Hand-over after the visit to the drone maker

They are a specialist maker selling through dealers. They want a bare frame for a small FPV racing quadcopter, sold as a kit. The pilot adds motors, boards, camera and battery. Volume is 2,000 frames a year.

**Size and mass**
- 3-inch (76.2 mm) propellers, 135 mm between diagonally opposite motors.
- Propellers clear everything on the craft by at least 1 mm.
- Frame mass 35 g, flying mass up to 250 g.
- Height without motors at most 40 mm.

**What the pilot fits**
- Motors: four M2 screws on a 12 mm circle, with a 4.5 mm shaft clip turning in the middle. Each weighs 17 g with its propeller and pulls 4 N.
- Boards: 20 x 20 mm M2 pattern, up to 27 mm square, stacked 15 mm high. Nothing may short them.
- Camera: 19 mm wide, 17.5 mm high, M2 side screws, 10 mm lens. The body's front is 0.5 to 3 mm ahead of the screws. Tilt 0 to 50 degrees.
- Battery: 100 g, held by a 15 mm strap. It presses on its seat with 6.5 N at full throttle.
- Antenna socket with a 1/4-36 thread.

**Use**
- Crashes are routine. A landing on one motor, 100 N upwards, must not break anything. A 25 N side knock at a motor must not swing it out of line.
- Each motor on its mounting should ring above 200 Hz, or the flight controller's filters struggle.
- It flies over wet grass, and screws must not shake loose.

**Repair**
- Dealers want to stock one small spare that cures the usual crash damage at any corner. The pilot fits it with hand tools and leaves the boards in place.

The designer's answer:

## What the brief asks of the structure

Four motors at 4 N lift 16 N. On a 250 g craft that is 64 m/s², so a 100 g battery presses with 6.4 N, which agrees with the 6.5 N given. Flight loads are small. The 100 N landing, the 200 Hz limit and the propeller clearance set the sizes.

## Where the motors go

The camera is 19 mm wide and needs a support on each side, so the nose is about 24 mm wide and sits between two propellers. This decides the X. In the coordinates used here the nose points to -x and the board stack is centred on the origin.

| Choice | Option | Result |
|---|---|---|
| Motor layout | Square X, 45° | Motors 47.7 mm off the centreline; discs reach in to 9.6 mm and cut the front posts, which reach out to 11.5 mm |
| | **Wider X, 50°** | Motors at 51.7 mm; discs stop at 13.6 mm; 10.6 mm remains between front and rear propellers |
| Arms | Cut in one with the floor | No joints, but one broken arm scraps the floor and the boards come out |
| | **Four separate arms** | One small spare |
| Arm joint | Screwed under the floor only | The landing levers the root down about the outer screw with up to 100 × 45.1 / 8.3 = 543 N, and only a small M2 nut holds it there |
| | **Clamped between two plates** | The arm's root bears on the lower plate, which passes the load to the M3 screws |
| Camera place | Above the boards | 8 floor and heads + 15 boards + 17.5 camera + 4 roof and pad = 45 mm, over the 40 mm limit |
| | **Ahead of the boards** | 34.2 mm in all |

## An arm sized for the landing

The arm is 3 mm thick and 9.2 mm wide at its outer screw, 45.1 mm from the motor. With the screw hole and its lead-ins taken out, the section modulus is about 9.0 mm³.

- Landing: 100 × 45.1 / 9.0 = 500 MPa, against 600 MPa for carbon sheet. The stress peak at the hole's edge isn't in this sum.
- Full thrust: 4 × 45.1 / 9.0 = 20 MPa.
- Stiffness: 3 × 55,000 × 20 / 45.1³ = 36 N/mm. With 17 g plus a share of the arm, it rings at about 227 Hz.

At 2.5 mm thick it would break at about 82 N and ring at about 173 Hz, so both targets fail. Aluminium 7075 is stiff enough, but the 28 g of cut plates and arms would become 28 × 2.8 / 1.55 = 51 g.

## Holding the arms in line

Each arm has an M2 stack screw and, 8.3 mm further out, an M3 arm screw. Both run in close holes (2.05 and 3.05 mm) and act as dowels.

The root forks round an air vent and ends in two flats that butt on the neighbouring arms, with 0.04 mm between faces. A 25 N side knock puts up to 25 × 45.1 / 10.7 = 105 N on a flat, so the thin stack screw is spared.

One arm shape serves all four corners. The front right and rear left arms lie turned over, so the root holes have lead-ins on both faces.

Press nuts in the floor take the arm screws from below. Nobody needs to hold these nuts.

## The cage, camera and battery

Four 22 mm standoffs carry the top plate. The stack screws stand 20.5 mm above the floor. With a 0.2 mm floor sheet and a 2 mm nut under the boards, and one of the pilot's own nuts on top, 16.3 mm is left for boards. The lower nuts are nylon, because carbon conducts, and they hold the boards off the floor. They also clamp the floor sheet, which is glass epoxy and keeps parts under the lowest board off the carbon. Its 4 mm holes lie over the 4.7 mm air vents, so that the vents' edges are covered too. The arm screws' tips stand 3.5 mm above the floor, but outside a 27 mm board.

Two upright plates, 19.1 mm apart, hold the camera. Their tabs sit in slots of the floor and the top plate. Their shoulders are 22.05 mm high against 22 mm standoffs, so the front standoff screws clamp them and they need no screws of their own. The front standoffs leave 13 mm between them for the 10 mm lens, and a notch in the top plate lets the lens tilt up.

The top plate spans 88 mm between standoffs. Under the battery, 6.5 × 88 / 4 = 143 N·mm on about 8.5 mm³ gives 17 MPa. A 2 mm foam pad stops the battery from sliding.

## Materials and processes at 2,000 a year

| Piece | No. | Material | Process |
|---|---|---|---|
| Main plate | 1 | Carbon sheet, 2 mm | Drilled, reamed, routed |
| Arm | 4 | Carbon sheet, 3 mm | Drilled, routed |
| X plate | 1 | Carbon sheet, 1.5 mm | Drilled, routed |
| Top plate | 1 | Carbon sheet, 2 mm | Drilled, routed |
| Camera plate | 2 | Carbon sheet, 1.5 mm | Drilled, routed |
| Floor sheet | 1 | Glass-epoxy sheet, 0.2 mm | Drilled, routed |
| Standoff | 4 | Aluminium 6061-T6 | Turned, knurled, tapped, anodised |
| Battery pad | 1 | Adhesive-backed foam | Laser-cut |

The carbon sheet is 3K carbon fibre epoxy with plies at 0 and 90 degrees. The parts list files these pieces under phenolic laminate and gives the carbon sheet as their stock. The stock is what is cut, and the strengths here are for it. The floor sheet is filed the same way, with glass epoxy as its stock.

Routing needs no moulds, and carbon sheets of three thicknesses cover all five carbon shapes. In return, every inside corner has a radius of 0.6 mm or more, so that a 1 mm cutter reaches it.

Bought parts are four M3 x 10 arm screws, eight M3 x 6 standoff screws, four M2 x 27 stack screws, four nylon M2 nuts and four M3 broaching press nuts. The kit also includes two low-head M2 x 4 screws, with which the pilot fits the camera. Every screw has a locking patch.

## Wires

Motor wires run along the tops of the arms. The top plate has a 6.5 mm keyed hole for the antenna socket and four small slots for cable ties.

## Building and repairing it

1. Press the nuts into the main plate.
2. Stand the stack screws head down. Lower the X plate, the arms and the main plate over them.
3. Lay the floor sheet over the stack screws and run the nylon nuts down lightly, so that the arms can still settle.
4. Turn the stack over, start all four arm screws, and tighten them crosswise to 0.7 N·m.
5. Fit the standoffs, camera plates, top plate and pad.

To change an arm, the pilot draws its M3 and M2 screws from below. The boards stay on the other three stack screws.

## Check against the brief

- **135 mm, 3-inch propellers:** met.
- **1 mm propeller clearance:** met, with 1.5 mm at the top plate and 1.4 mm at the camera's side screws. A 2 mm high head there would leave 0.7 mm, so the kit's two camera screws have 1.3 mm low heads.
- **35 g:** missed. Cut plates and arms 28 g, standoffs 3.5 g, fasteners about 10.5 g, and pad and floor sheet under 0.5 g make about 42 g, estimated. The frame must lose 7 g, unless the drone maker accepts 42 g. How far the plates can be thinned or opened up has to be worked out together with their share of the landing.
- **250 g flying mass:** not shown. Frame, motors and battery make 42 + 68 + 100 = 210 g, which leaves 40 g for boards, camera, antenna and strap. The drone maker must be asked what these weigh.
- **40 mm height:** met, 34.2 mm.
- **Motor pattern and shaft clip:** met, with a 4.9 mm centre hole.
- **Boards:** met, with 16.3 mm for the stack. On a bare floor, parts that reach more than the nut's 2 mm below the lowest board would touch the carbon, so the floor sheet covers it under the whole 27 mm square.
- **Camera tilt:** to be tested. With its front 3 mm ahead of its screws, the body reaches 3 × cos 50° + 8.75 × sin 50° = 8.6 mm forward of them at 50 degrees. The front standoffs begin at 9.3 mm; 2 mm further back they would stop it at about 33 degrees. The lens clears the notch by about 0.4 mm. A body that reaches more than 7.9 mm behind its screws meets the floor first, so the drone maker must name the camera's depth.
- **Battery and strap:** met, 17 of 600 MPa and 15.5 mm slots, for a strap up to 1.1 mm thick; the slots' round ends pinch a thicker one.
- **Antenna socket:** met, with a 6.5 mm hole for the 6.35 mm thread.
- **100 N landing:** to be tested. The arm is at 500 of 600 MPa without the peak at its screw hole; this peak and the plates' share must be worked out before release.
- **25 N side knock:** to be tested.
- **200 Hz:** to be tested. The 227 Hz assumes a rigid root. How much the plates give there is still to be calculated: a loss of 22% of the stiffness brings it down to 200 Hz.
- **Screws staying tight, wet grass:** to be tested. The dark steel screws are the likeliest to rust, and must change to stainless steel unless their plating proves itself on wet carbon.
- **One spare for any corner:** met.
- **Boards left in place:** to be tested. Drawing a stack screw frees two nuts, one of them under the boards, which must be held and threaded again. If hand tools can't reach it, the floor needs a way to hold it.

Another weak spot is the strip of carbon outside the camera slots, about 1 mm wide at the front pair and 1.5 mm at the rear pair. The camera's width fixes its inner side, and the propeller limits the outer. Its strength in a crash isn't calculated yet; if it falls short, the clearance leaves about 0.5 mm to widen it.

The lighter plates called for above aren't in the model that follows, and must be settled before release. The two camera screws aren't in its parts list either, and must be added before the kits are ordered.

design.py (build123d, millimetres) builds the pieces and their assembly, and ends with product, the parts list, where each made piece names the folder of its shop programs. Its other words: bodies: what moves as one, the first standing still; joins: how the copies of a body hold; joints: a tree, each at 0 in the pose drawn; order: each copy with the way it comes from, and how far; show: about six seconds of the product at work; carries: the load of its use; yearly: how many are made in a year; spec: the ratings, loads, sizes and flows of such a product; drives: what moves each axis; tools: tool points with their payload.

FILE: design.py
"""Frame for a 3-inch FPV quadcopter, sold without motors, boards, camera and battery.

The nose points to -x and the board stack stands on the z axis.
Outlines are tables of corners (x, y, corner radius); a symmetric one lists its +y half.
"""

import math

from build123d import *


UP, DOWN = (0, 0, 1), (0, 0, -1)
HEAD_DOWN, UPRIGHT = (180, 0, 0), (90, 0, 0)

# The plates and arms are ordered and cut in carbon sheet (55 GPa, 600 MPa in bending): an arm bears 120 N
# at its motor, and rings at 230 Hz with a 17 g motor and propeller.
CARBON_SHEET = "3K carbon fibre epoxy sheet, plies at 0 and 90 deg"
LAMINATE = {"material": "phenolic laminate", "stock": CARBON_SHEET, "finish": "#3c3b40 plastic"}
STANDOFF_MATERIAL, PAD_MATERIAL = "aluminium 6061-T6", "foam"
DARK_STEEL = "#524f55 steel"  # black nickel

# Sheets
ARM_T = 3
MAIN_T = 2
TOP_T = 2
X_PLATE_T = 1.5
CAMERA_T = 1.5
PAD_T = 2
FLOOR_SHEET_T = 0.2

# Screws and their holes
M2, M2_PITCH, M2_HOLE = 2, 0.4, 2.2  # ISO 273 fine
M3, M3_PITCH, M3_HOLE = 3, 0.5, 3.2  # ISO 273 fine
M2_CLOSE, M3_CLOSE = 2.05, 3.05  # in arms and main plate, where the screws serve as dowels
LEAD_IN = 0.3
BUTTON_D, BUTTON_H, BUTTON_RIM, BUTTON_CROWN_D, BUTTON_KEY = 5.7, 1.65, 0.3, 2.7, 2  # ISO 7380 M3
CAP_D, CAP_H, CAP_KEY = 3.8, 1.3, 1.3  # low socket head M2
CAP_SOCKET_DEPTH = 0.9
BUTTON_SOCKET_DEPTH = 1.1
ARM_SCREW_L = 10
STANDOFF_SCREW_L = 6
STACK_SCREW_L = 27  # ordered to length: it ends 1.5 under the top plate
STACK_NUT_AF, STACK_NUT_H = 4, 2
PRESS_NUT_D, PRESS_NUT_H, PRESS_NUT_EDGE = 5.56, 1.5, 0.2  # broaching nut KFS2-M3
PRESS_NUT_KNURL_D, PRESS_NUT_SHANK_L = 4.68, 1.53  # the teeth cut 0.2 deep into the seat
PRESS_NUT_SEAT = 4.25  # reamed H7; the KFS2-M3 takes 4.22 to 4.30
PRESS_NUT_SHANK_D = PRESS_NUT_SEAT + 0.08  # drawn plain, without the teeth and the grooves that they cut

# Rotor axes: each arm runs from a stack screw to its motor
WHEELBASE = 135
MOTOR_BEARING = 50  # degrees from the frame's long axis
MOTOR_BEARINGS = [180 + MOTOR_BEARING, 180 - MOTOR_BEARING, MOTOR_BEARING, 360 - MOTOR_BEARING]
STACK_PITCH = 20  # 20 x 20 mm M2 flight controller pattern
STACK = STACK_PITCH / 2
MOTOR_X = WHEELBASE / 2 * math.cos(math.radians(MOTOR_BEARING))
MOTOR_Y = WHEELBASE / 2 * math.sin(math.radians(MOTOR_BEARING))
ARM_ANGLE = math.degrees(math.atan2(MOTOR_Y - STACK, MOTOR_X - STACK))
ARM_REACH = math.hypot(MOTOR_X - STACK, MOTOR_Y - STACK)
CLAMP_PITCH = 8.3  # stack screw to arm screw
ARM_ANGLES = [180 + ARM_ANGLE, 180 - ARM_ANGLE, ARM_ANGLE, 360 - ARM_ANGLE]
QUARTERS = [(-1, -1), (-1, 1), (1, 1), (1, -1)]  # front left, front right, rear right, rear left

# Cage
STANDOFF_D, STANDOFF_L = 5, 22
STANDOFF_THREAD_L = 6
STANDOFF_BORE = M3 - M3_PITCH
STANDOFF_EDGE = 0.2
KNURL_STARTS, KNURL_ANGLE = 20, 15  # diamond knurl from end to end
KNURL_DEPTH, KNURL_FLANK = 0.1, 12  # shallow grooves without the ridges that the wheels raise
FRONT_X, FRONT_Y = -49.5, 9
REAR_X, REAR_Y = 38.8, 6.4
CAMERA_GAP = 19.1  # 19 mm micro camera; its side screws spring the plates onto it
CAMERA_NIP = 0.05  # the front standoff screws clamp the camera plates between main and top plate
CAMERA_H = STANDOFF_L + CAMERA_NIP  # over the shoulders
CAMERA_X = -33.9  # middle of the camera plates
CAMERA_Y = (CAMERA_GAP + CAMERA_T) / 2
TAB_PITCH, TAB_W, TAB_H, TAB_RELIEF_D = 10, 3.6, 1.9, 1.2
# A push fit without play: the tab's four corners bite 0.01 into the slot's half-round ends
SLOT_L, SLOT_W = 4.6, CAMERA_T + 0.1
SPARE_POST_X = -19.5  # M3 hole for a fifth standoff
FRONT_BAY_X, FRONT_BAY_Y = -20, 10.2  # M2 holes for accessories
REAR_BAY_X, REAR_BAY_Y = 21.5, 8.2

# Ratings
LISTED_GRAMS = 35
BATTERY_KG = 0.1  # 4 cells, 850 mAh
MOTOR_THRUST = 4  # newtons, a 1407 motor with a 3-inch propeller
BATTERY_LOAD = 6.5  # newtons on the pad at full throttle

# Heights: the frame stands on the heads of the arm screws
X_PLATE_Z = BUTTON_H
ARM_Z = X_PLATE_Z + X_PLATE_T
MAIN_Z = ARM_Z + ARM_T
DECK_Z = MAIN_Z + MAIN_T
TOP_Z = DECK_Z + STANDOFF_L
PAD_Z = TOP_Z + TOP_T


def on_arm(along, across=0, quarter=(1, 1)):
    """Where a point of an arm, measured from its stack screw, lies in the frame."""
    c, s = math.cos(math.radians(ARM_ANGLE)), math.sin(math.radians(ARM_ANGLE))
    return quarter[0] * (STACK + along * c - across * s), quarter[1] * (STACK + along * s + across * c)


def from_frame(corners):
    """Corners in the frame's coordinates, measured along and across the rear right arm."""
    c, s = math.cos(math.radians(ARM_ANGLE)), math.sin(math.radians(ARM_ANGLE))
    return [((x - STACK) * c + (y - STACK) * s, (y - STACK) * c - (x - STACK) * s, r) for x, y, r in corners]


def lobe(corners):
    """Corners measured along and across the rear right arm, in the frame's coordinates."""
    return [(*on_arm(along, across), r) for along, across, r in corners]


def flipped(corners):
    """The same corners on the other side of the x axis, in reverse order."""
    return [(x, -y, r) for x, y, r in reversed(corners) if y]


def turned_round(corners):
    """The same corners on the other side of the y axis, in reverse order."""
    return [(-x, y, r) for x, y, r in reversed(corners) if x]


def kite(front, shoulder, rear, half_width, r=0.8):
    """Half of a four-cornered window on the x axis."""
    return [(front, 0, r), (shoulder, half_width, r), (rear, 0, r)]


STACK_SCREWS = [on_arm(0, 0, q) for q in QUARTERS]
ARM_SCREWS = [on_arm(CLAMP_PITCH, 0, q) for q in QUARTERS]
STANDOFFS = [(x, side * y) for x, y in ((FRONT_X, FRONT_Y), (REAR_X, REAR_Y)) for side in (-1, 1)]
TAB_SLOTS = [(CAMERA_X + sx * TAB_PITCH / 2, sy * CAMERA_Y) for sx, sy in QUARTERS]
BAY_HOLES = [(x, side * y) for x, y in ((FRONT_BAY_X, FRONT_BAY_Y), (REAR_BAY_X, REAR_BAY_Y)) for side in (-1, 1)]

# Arm: x from the stack screw to the motor. The front right and the rear left arm lie turned over
ROOT_HOLES = [(0, M2_CLOSE), (CLAMP_PITCH, M3_CLOSE)]
MOTOR_CIRCLE = 12  # 13xx to 15xx motors: four M2 on a 12 mm circle
MOTOR_RELIEF_D = 4.9
ROOT_HALF, NECK_HALF = 4.7, 4.3
ROOT_L = 2  # stack screw to where the root spreads
# The root forks round a vent and ends in two flats along the frame's centre planes. They butt on the
# neighbouring arms, which take a side knock off the stack screw
FLAT_FROM, FLAT_TO_X, FLAT_TO_Y = 3.5, 8, 6.8
FLAT_SHY = 0.02  # off the centre plane, the finish pass's tolerance; the flats still meet before the stack screw bears
FORK_DEPTH, FORK_R, FLAT_R = 5, 2.4, 0.4
ROOT_FORK = [
    (FLAT_TO_X, FLAT_SHY, FLAT_R), (FLAT_FROM, FLAT_SHY, FLAT_R), (FLAT_FROM + FORK_DEPTH, FORK_DEPTH, FORK_R),
    (FORK_DEPTH, FLAT_FROM + FORK_DEPTH, FORK_R), (FLAT_SHY, FLAT_FROM, FLAT_R), (FLAT_SHY, FLAT_TO_Y, FLAT_R),
]
MOTOR_PAD = [(-9, NECK_HALF, 10), (-3.8, 6.9, 3), (0, 5.8, 3), (3.8, 6.7, 4), (10.7, 4.4, 3), (11.5, 0, 12)]
ARM_END = [(ARM_REACH + x, y, r) for x, y, r in MOTOR_PAD]
ARM_OUTLINE = [*from_frame(ROOT_FORK), (-ROOT_L, ROOT_HALF, 10), *ARM_END, *flipped(ARM_END)]

# Main plate
MAIN_LOBE = [(12.4, 4.6, 2), (13, 0, 15), (12.4, -4.6, 2)]
MAIN_NOSE = [(-57, 0, 2), (-54.3, 4.6, 1), (-55, 5.6, 0.7), (-52.4, 11.6, 1.5), (-23, 12.9, 5), (-19.2, 13.7, 0.9)]
MAIN_WAIST = [(5.6, 13, 9)]
MAIN_TAIL = [(19.4, 12.6, 1.5), (22.2, 11.3, 2), (23.5, 10.2, 3), (41, 9.1, 3), (44, 5.8, 1.2), (38.2, 2.6, 2.5)]
MAIN_OUTLINE = MAIN_NOSE + turned_round(MAIN_WAIST + lobe(MAIN_LOBE)) + MAIN_WAIST + lobe(MAIN_LOBE) + MAIN_TAIL
MAIN_WINDOWS = {
    "front chevron": [(-49.2, 0, 0.8), (-44.6, 4.2, 1), (-35.5, 5.7, 0.6), (-41.6, 0, 0.5)],
    "front kite": kite(-36.4, -32.8, -25.4, 3.6),
    "middle kite": kite(11.7, 15.1, 23.3, 3.9),
    "rear kite": kite(24.7, 28.6, 37.2, 4.2),
}
VENT_D, VENT_PITCH = 4.7, 10

# Floor sheet: keeps the boards off the carbon, and covers the edges of the vents
FLOOR_SHEET_W, FLOOR_SHEET_VENT_D = 27, 4

# X plate
X_LOBE = [(-0.3, 5.6, 3), (3, 4.3, 5), (12.2, 3.8, 3.6)]
X_QUARTER = [*lobe(X_LOBE + flipped(X_LOBE)), (11.6, 2.6, 5)]
X_OUTLINE = turned_round(X_QUARTER) + X_QUARTER
X_WINDOW = kite(2.6, 6, 10.2, 2)  # along the line from the centre to a motor

# Top plate
TOP_OUTLINE = [
    (-39.3, 0, 10), (-38.6, 5.1, 1), (-52.4, 6.3, 2.6), (-52.4, 11.7, 2.6), (-23.5, 12.8, 5), (-20.7, 13.4, 4),
    (-17, 12.2, 5), (-10.5, 12.2, 5), (-8, 12.9, 5), (6.3, 12.9, 4), (9.3, 11.5, 5), (18.3, 10.8, 5), (21, 11.5, 3),
    (24.5, 10, 5), (40.8, 9.2, 2.7), (42.5, 6.5, 2), (51, 3.6, 0.4), (51, 2.8, 0.4), (39.6, 2.2, 2),
]
TOP_CHEVRON = [(-36.7, 0, 0.8), (-32.6, 4.2, 1), (-23, 5.8, 0.6), (-28.7, 0, 0.5)]
ANTENNA_X, ANTENNA_D = 29.7, 6.5  # SMA bulkhead socket, 1/4-36
ANTENNA_KEY_L, ANTENNA_KEY_W = 4.6, 1.5
TIE_SLOT_L, TIE_SLOT_W = 2.8, 1.5
TIE_SLOTS = [(x, side * y) for x, y in ((25, 4.3), (35.6, 3)) for side in (-1, 1)]
STRAP_L, STRAP_W = 15.5, 1.5  # 15 mm battery strap
STRAP_SLOTS = [(-0.8, side * 10.6) for side in (-1, 1)]

# Windows that the top plate and the battery pad share
CROSS_QUARTER = [(0, 3.2, 1), (3, 5.1, 6), (10.3, 6.3, 0.9), (10.3, 4.2, 0.9), (2.7, 0, 0.4)]
CROSS = turned_round(CROSS_QUARTER) + CROSS_QUARTER
BATTERY_KITE = kite(11, 14, 22.3, 3.6)

# Battery pad
PAD_OUTLINE = [
    (-16, 2.4, 2.8), (-20, 3.6, 0.5), (-20, 7.2, 0.5), (-17.5, 9.6, 0.5),
    (18.8, 9.6, 0.5), (18.4, 6, 2.7), (22.4, 5, 2), (23.7, 0, 10),
]

# Camera plate: x from its middle, y from half its height
CAMERA_HALF_L = 10.8
CAMERA_FRONT = [(-CAMERA_HALF_L, 6.6, 2), (-8.1, 4, 2), (-9, 1, 5), (-8.1, -2, 2), (-CAMERA_HALF_L, -4.8, 2)]
CAMERA_REAR = [(CAMERA_HALF_L, -5.6, 2.5), (5, 0, 2), (CAMERA_HALF_L, 5.6, 2.5)]
CAMERA_WINDOWS = {
    "front": [(-6.1, 4.1, 0.8), (-3.1, 7.3, 1), (-4, 8.5, 1), (-7.9, 8.5, 1), (-8.7, 7.2, 1)],
    "rear": [(3.6, 2.4, 0.8), (8.2, 7, 1), (7.4, 8.5, 1), (3.5, 8.5, 1), (0.5, 5.6, 0.8)],
}
# The buyer's camera tilts on its two M2 side screws. With a 10 mm (M8) lens and the body's front 0.5 to 3 mm ahead of
# them, it goes from 0 to 50 degrees, if the body reaches at most 7.9 mm behind them.
# The standoffs stand 13 apart, so a 14 mm (M12) lens ring doesn't pass between them
PIVOT_X, PIVOT_Y = -3.8, 0.8


def profile(corners):
    """The sketch inside a ring of corners, each rounded to its own radius."""
    with BuildSketch(mode=Mode.PRIVATE) as sketch:
        with BuildLine():
            FilletPolyline([(x, y) for x, y, _ in corners], radius=[r for _, _, r in corners], close=True)
        make_face()
    return sketch.sketch


def symmetric(half):
    """The sketch of an outline that is mirrored about the x axis."""
    return profile(half + flipped(half))


def cage_features():
    """The holes and tab slots that the main and the top plate have in line."""
    with BuildSketch(mode=Mode.PRIVATE) as cuts:
        with Locations(*STANDOFFS, (SPARE_POST_X, 0)):
            Circle(M3_HOLE / 2)
        with Locations(*BAY_HOLES):
            Circle(M2_HOLE / 2)
        with Locations(*TAB_SLOTS):
            SlotOverall(SLOT_L, SLOT_W)
    return cuts.sketch


def underneath(*points):
    """Places on a plate's underside, for holes that are entered from below."""
    return Locations(*[Location((x, y, 0), HEAD_DOWN) for x, y in points])


def make_arm():
    with BuildPart() as arm:
        extrude(profile(ARM_OUTLINE), ARM_T, dir=UP)
        # Lead-ins on both faces, as an arm goes in either way up
        for x, d in ROOT_HOLES:
            with Locations((x, 0, ARM_T), Location((x, 0, 0), HEAD_DOWN)):
                CounterSinkHole(d / 2, d / 2 + LEAD_IN, counter_sink_angle=90)
        with Locations((ARM_REACH, 0)):
            Hole(MOTOR_RELIEF_D / 2)
            with PolarLocations(MOTOR_CIRCLE / 2, 4, 45):
                Hole(M2_HOLE / 2)
    return arm.part


def make_main_plate():
    with BuildPart() as plate:
        extrude(symmetric(MAIN_OUTLINE), MAIN_T, dir=UP)
        for window in MAIN_WINDOWS.values():
            extrude(symmetric(window), MAIN_T, dir=UP, mode=Mode.SUBTRACT)
        extrude(cage_features(), MAIN_T, mode=Mode.SUBTRACT)
        Hole(M3_HOLE / 2)
        with GridLocations(VENT_PITCH, VENT_PITCH, 2, 2):
            Hole(VENT_D / 2)
        with underneath(*STACK_SCREWS):
            CounterSinkHole(M2_CLOSE / 2, M2_CLOSE / 2 + LEAD_IN, counter_sink_angle=90)
        # The lead-in is on the nut, so that its flange bears on a full face
        with Locations(*ARM_SCREWS):
            Hole(PRESS_NUT_SEAT / 2)
    return plate.part


def make_floor_sheet():
    with BuildPart() as sheet:
        Box(FLOOR_SHEET_W, FLOOR_SHEET_W, FLOOR_SHEET_T, align=(Align.CENTER, Align.CENTER, Align.MIN))
        with Locations(*STACK_SCREWS):
            Hole(M2_HOLE / 2)
        with GridLocations(VENT_PITCH, VENT_PITCH, 2, 2):
            Hole(FLOOR_SHEET_VENT_D / 2)
    return sheet.part


def make_x_plate():
    with BuildPart() as plate:
        extrude(symmetric(X_OUTLINE), X_PLATE_T, dir=UP)
        for bearing in MOTOR_BEARINGS:
            extrude(symmetric(X_WINDOW).rotate(Axis.Z, bearing), X_PLATE_T, dir=UP, mode=Mode.SUBTRACT)
        Hole(M3_HOLE / 2)
        # Clearance holes: the main plate alone locates the screws
        for screws, d in ((STACK_SCREWS, M2_HOLE), (ARM_SCREWS, M3_HOLE)):
            with underneath(*screws):
                CounterSinkHole(d / 2, d / 2 + LEAD_IN, counter_sink_angle=90)
    return plate.part


def make_top_plate():
    with BuildPart() as plate:
        extrude(symmetric(TOP_OUTLINE), TOP_T, dir=UP)
        for window in (TOP_CHEVRON, CROSS, BATTERY_KITE):
            extrude(symmetric(window), TOP_T, dir=UP, mode=Mode.SUBTRACT)
        extrude(cage_features(), TOP_T, mode=Mode.SUBTRACT)
        with BuildSketch():
            with Locations((ANTENNA_X, 0)):
                Circle(ANTENNA_D / 2)
                SlotOverall(ANTENNA_KEY_L, ANTENNA_KEY_W, align=(Align.MIN, Align.CENTER))
            with Locations(*TIE_SLOTS):
                SlotOverall(TIE_SLOT_L, TIE_SLOT_W)
            with Locations(*STRAP_SLOTS):
                SlotOverall(STRAP_L, STRAP_W)
        extrude(amount=TOP_T, mode=Mode.SUBTRACT)
    return plate.part


def make_camera_plate():
    half_h = CAMERA_H / 2
    with BuildPart() as plate:
        outline = [(-CAMERA_HALF_L, half_h, 0), *CAMERA_FRONT, (-CAMERA_HALF_L, -half_h, 0),
                   (CAMERA_HALF_L, -half_h, 0), *CAMERA_REAR, (CAMERA_HALF_L, half_h, 0)]
        extrude(profile(outline), CAMERA_T, dir=UP)
        with BuildSketch() as tabs:
            with GridLocations(TAB_PITCH, CAMERA_H, 2, 2):
                Rectangle(TAB_W, 2 * TAB_H)
            chamfer([v for v in tabs.vertices() if abs(v.Y) > half_h], LEAD_IN)
        extrude(amount=CAMERA_T)
        # The reliefs let the shoulders seat on the plates
        with GridLocations(TAB_PITCH, CAMERA_H, 2, 2), GridLocations(TAB_W + TAB_RELIEF_D, 0, 2, 1):
            Hole(TAB_RELIEF_D / 2)
        for window in CAMERA_WINDOWS.values():
            extrude(profile(window), CAMERA_T, dir=UP, mode=Mode.SUBTRACT)
            extrude(profile(flipped(window)), CAMERA_T, dir=UP, mode=Mode.SUBTRACT)
        with Locations((PIVOT_X, PIVOT_Y)):
            Hole(M2_HOLE / 2)
    return plate.part


def make_battery_pad():
    with BuildPart() as pad:
        extrude(symmetric(PAD_OUTLINE), PAD_T, dir=UP)
        for window in (CROSS, BATTERY_KITE):
            extrude(symmetric(window), PAD_T, dir=UP, mode=Mode.SUBTRACT)
    return pad.part


def knurl_groove(hand):
    """One V groove of the standoff's knurl; hand is 1 for a right-hand helix and -1 for a left-hand one."""
    r, half = STANDOFF_D / 2, KNURL_DEPTH / math.tan(math.radians(KNURL_FLANK))
    with BuildSketch(mode=Mode.PRIVATE) as vee:
        Polygon((r - KNURL_DEPTH, 0), (r, -half), (r + KNURL_DEPTH, 0), (r, half), align=None)
    twist = math.degrees(STANDOFF_L * math.tan(math.radians(KNURL_ANGLE)) / r)
    return Solid.extrude_linear_with_rotation(vee.face(), (0, 0, 0), (0, 0, STANDOFF_L), hand * twist)


def make_standoff():
    with BuildPart() as standoff:
        with BuildSketch():
            Circle(STANDOFF_D / 2)
        extrude(amount=STANDOFF_L)
        chamfer(standoff.edges().filter_by(GeomType.CIRCLE), STANDOFF_EDGE)
        Hole(STANDOFF_BORE / 2)
        with Locations(Plane.XY.offset(STANDOFF_L), -Plane.XY):
            CounterSinkHole(M3 / 2, M3 / 2 + LEAD_IN, STANDOFF_THREAD_L, 90)
        for hand in (1, -1):
            groove = knurl_groove(hand)
            with PolarLocations(0, KNURL_STARTS, hand * 90 / KNURL_STARTS):
                add(groove, mode=Mode.SUBTRACT)
    return standoff.part


def button_screw(length):
    with BuildPart() as screw:
        with BuildSketch(Plane.XZ):
            with BuildLine():
                Polyline((BUTTON_CROWN_D / 2, BUTTON_H), (0, BUTTON_H), (0, -length), (M3 / 2 - LEAD_IN, -length),
                         (M3 / 2, LEAD_IN - length), (M3 / 2, 0), (BUTTON_D / 2, 0), (BUTTON_D / 2, BUTTON_RIM))
                RadiusArc((BUTTON_D / 2, BUTTON_RIM), (BUTTON_CROWN_D / 2, BUTTON_H), -BUTTON_D / 2)
            make_face()
        revolve(axis=Axis.Z)
        with BuildSketch(Plane.XY.offset(BUTTON_H)):
            RegularPolygon(BUTTON_KEY / 2, 6, major_radius=False)
        extrude(amount=-BUTTON_SOCKET_DEPTH, mode=Mode.SUBTRACT)
    return screw.part


def make_arm_screw():
    return button_screw(ARM_SCREW_L)


def make_standoff_screw():
    return button_screw(STANDOFF_SCREW_L)


def make_stack_screw():
    with BuildPart() as screw:
        Cylinder(CAP_D / 2, CAP_H, align=(Align.CENTER, Align.CENTER, Align.MIN))
        Cylinder(M2 / 2, STACK_SCREW_L, align=(Align.CENTER, Align.CENTER, Align.MAX))
        rims = screw.edges().filter_by(GeomType.CIRCLE).sort_by(Axis.Z)
        chamfer([rims[0], rims[-1]], M2_PITCH / 2)
        with BuildSketch(Plane.XY.offset(CAP_H)):
            RegularPolygon(CAP_KEY / 2, 6, major_radius=False)
        extrude(amount=-CAP_SOCKET_DEPTH, mode=Mode.SUBTRACT)
    return screw.part


def make_stack_nut():
    with BuildPart() as nut:
        with BuildSketch():
            RegularPolygon(STACK_NUT_AF / 2, 6, major_radius=False)
        extrude(amount=STACK_NUT_H)
        Hole(M2 / 2)
    return nut.part


def make_press_nut():
    with BuildPart() as nut:
        Cylinder(PRESS_NUT_D / 2, PRESS_NUT_H, align=(Align.CENTER, Align.CENTER, Align.MIN))
        Cylinder(PRESS_NUT_SHANK_D / 2, PRESS_NUT_SHANK_L, align=(Align.CENTER, Align.CENTER, Align.MAX))
        chamfer(nut.edges().sort_by(Axis.Z)[0], LEAD_IN)
        chamfer(nut.edges().sort_by(Axis.Z)[-1], PRESS_NUT_EDGE)
        with Locations((0, 0, PRESS_NUT_H)):
            CounterSinkHole(M3 / 2, M3 / 2 + PRESS_NUT_EDGE, counter_sink_angle=90)
    return nut.part


def copies(piece, first=1, last=4):
    return [f"{piece}-{n}" for n in range(first, last + 1)]


def thread(male, d, pitch, start, end):
    return [{"male": male, "d": d, "pitch": pitch, "from": [0, 0, start], "to": [0, 0, end]}]


if __name__ == "__main__":
    arm, camera_plate, standoff = make_arm(), make_camera_plate(), make_standoff()
    arm_screw, standoff_screw, stack_screw = make_arm_screw(), make_standoff_screw(), make_stack_screw()
    press_nut, stack_nut = make_press_nut(), make_stack_nut()
    arm_places = [Location((x, y, ARM_Z), (0, 0, a)) * (Location() if x * y > 0 else Location((0, 0, ARM_T), HEAD_DOWN))
                  for (x, y), a in zip(STACK_SCREWS, ARM_ANGLES)]
    assembly = Compound(children=[
        Location((0, 0, MAIN_Z)) * make_main_plate(),  # Main plate-1
        *[Location((x, y, DECK_Z)) * press_nut for x, y in ARM_SCREWS],  # Press nut
        *[place * arm for place in arm_places],  # Arm
        Location((0, 0, X_PLATE_Z)) * make_x_plate(),  # X plate-1
        *[Location((x, y, X_PLATE_Z), HEAD_DOWN) * arm_screw for x, y in ARM_SCREWS],  # Arm screw
        *[Location((x, y, X_PLATE_Z), HEAD_DOWN) * stack_screw for x, y in STACK_SCREWS],  # Stack screw
        Location((0, 0, DECK_Z)) * make_floor_sheet(),  # Floor sheet-1
        *[Location((x, y, DECK_Z + FLOOR_SHEET_T)) * stack_nut for x, y in STACK_SCREWS],  # Stack nut
        *[Location((x, y, DECK_Z)) * standoff for x, y in STANDOFFS],  # Standoff
        *[Location((x, y, MAIN_Z), HEAD_DOWN) * standoff_screw for x, y in STANDOFFS],  # Standoff screw
        *[Location((CAMERA_X, y + CAMERA_T / 2, DECK_Z + STANDOFF_L / 2), UPRIGHT) * camera_plate for y in (-CAMERA_Y, CAMERA_Y)],  # Camera plate
        Location((0, 0, TOP_Z)) * make_top_plate(),  # Top plate-1
        *[Location((x, y, PAD_Z)) * standoff_screw for x, y in STANDOFFS],  # Standoff screw
        Location((0, 0, PAD_Z)) * make_battery_pad(),  # Battery pad-1
    ])


product = {
    "name": "FPV racing quadcopter frame, 3 inch, 135 mm",
    "yearly": 2000,
    "pieces": {
        "Main plate": {"folder": "main_plate", **LAMINATE},
        "Arm": {"folder": "arm", **LAMINATE},
        "X plate": {"folder": "x_plate", **LAMINATE},
        "Top plate": {"folder": "top_plate", **LAMINATE},
        "Camera plate": {"folder": "camera_plate", **LAMINATE},
        "Floor sheet": {"folder": "floor_sheet", "material": "phenolic laminate", "stock": "glass-fibre epoxy sheet",
                        "finish": "#c8c690 plastic"},
        "Standoff": {"folder": "standoff", "material": STANDOFF_MATERIAL, "finish": "#e02a2e anodised",
                     "threads": thread(False, M3, M3_PITCH, 0, STANDOFF_THREAD_L) + thread(False, M3, M3_PITCH, STANDOFF_L, STANDOFF_L - STANDOFF_THREAD_L)},
        "Battery pad": {"folder": "battery_pad", "material": PAD_MATERIAL, "finish": "black rubber"},
        # A nylon patch on each screw's thread, where its nut or standoff sits, locks it against the motors' shaking
        "Arm screw": {"bought": f"ISO7380 M3x{ARM_SCREW_L} with locking patch", "finish": DARK_STEEL},
        "Standoff screw": {"bought": f"ISO7380 M3x{STANDOFF_SCREW_L} with locking patch", "finish": DARK_STEEL},
        "Stack screw": {"bought": f"low-head socket screw M2x{STACK_SCREW_L} with locking patch", "material": "stainless steel 304",
                        "finish": "stainless steel", "threads": thread(True, M2, M2_PITCH, 0, -STACK_SCREW_L)},
        "Stack nut": {"bought": "nylon hexagon nut M2, 4 across flats x 2", "material": "PA6", "finish": "black plastic",
                      "threads": thread(False, M2, M2_PITCH, 0, STACK_NUT_H)},
        "Press nut": {"bought": f"broaching press nut KFS2-M3 for laminate, knurled shank {PRESS_NUT_KNURL_D}", "material": "stainless steel 304",
                      "finish": "stainless steel", "threads": thread(False, M3, M3_PITCH, -PRESS_NUT_SHANK_L, PRESS_NUT_H)},
    },
    "bodies": {"frame": ["Main plate-1"]},
    "joins": [*[[nut, "Main plate-1", "press"] for nut in copies("Press nut")], ["Battery pad-1", "Top plate-1", "glue"]],
    # One rigid body: the four rotors and the camera's tilt come with the buyer's motors and camera
    "joints": [],
    "drives": [],
    "show": [],
    "tools": [{"on": "Battery pad-1", "at": [0, 0, PAD_Z + PAD_T], "payload_kg": BATTERY_KG}],
    "carries": [{"on": ["Battery pad-1"], "newtons": BATTERY_LOAD}],
    # The stack screws stand head down in a nest, and are the pilots for X plate, arms and main plate.
    # Their nuts hold the stack together while it is turned over; the arm screws lock the arms last
    "order": [
        {"group": "deck", "steps": [{"put": ["Main plate-1"]}, {"put": copies("Press nut"), "from": UP, "travel": 10}]},
        {"put": copies("Stack screw")},
        {"put": ["X plate-1"], "from": UP, "travel": 30},
        *[{"put": [arm], "from": UP, "travel": 30} for arm in copies("Arm")],
        {"put": ["@deck"], "from": UP, "travel": 30},
        {"put": ["Floor sheet-1"], "from": UP, "travel": 30},
        {"put": copies("Stack nut"), "from": UP, "travel": 30},  # 0.04 N m: the arms can still settle
        {"put": copies("Arm screw"), "from": DOWN, "travel": 15},  # all four started, then 0.7 N m crosswise
        {"put": copies("Standoff"), "from": UP, "travel": 25},
        {"put": copies("Standoff screw"), "from": DOWN, "travel": 15},  # 0.5 N m
        {"put": copies("Camera plate", 1, 2), "from": UP, "travel": 25},
        {"put": ["Top plate-1"], "from": UP, "travel": 10},
        {"put": copies("Standoff screw", 5, 8), "from": UP, "travel": 15},  # 0.5 N m
        {"put": ["Battery pad-1"], "from": UP, "travel": 10},
    ],
    "spec": {
        "grams": LISTED_GRAMS,
        "mates": [["Main plate-1", f"holes {STACK_PITCH}"], *[[arm, f"PCD {MOTOR_CIRCLE}"] for arm in copies("Arm")]],
        "loads": [{"on": arm, "newtons": MOTOR_THRUST, "way": UP, "at": [sx * MOTOR_X, sy * MOTOR_Y, MAIN_Z]}
                  for arm, (sx, sy) in zip(copies("Arm"), QUARTERS)],
    },
}
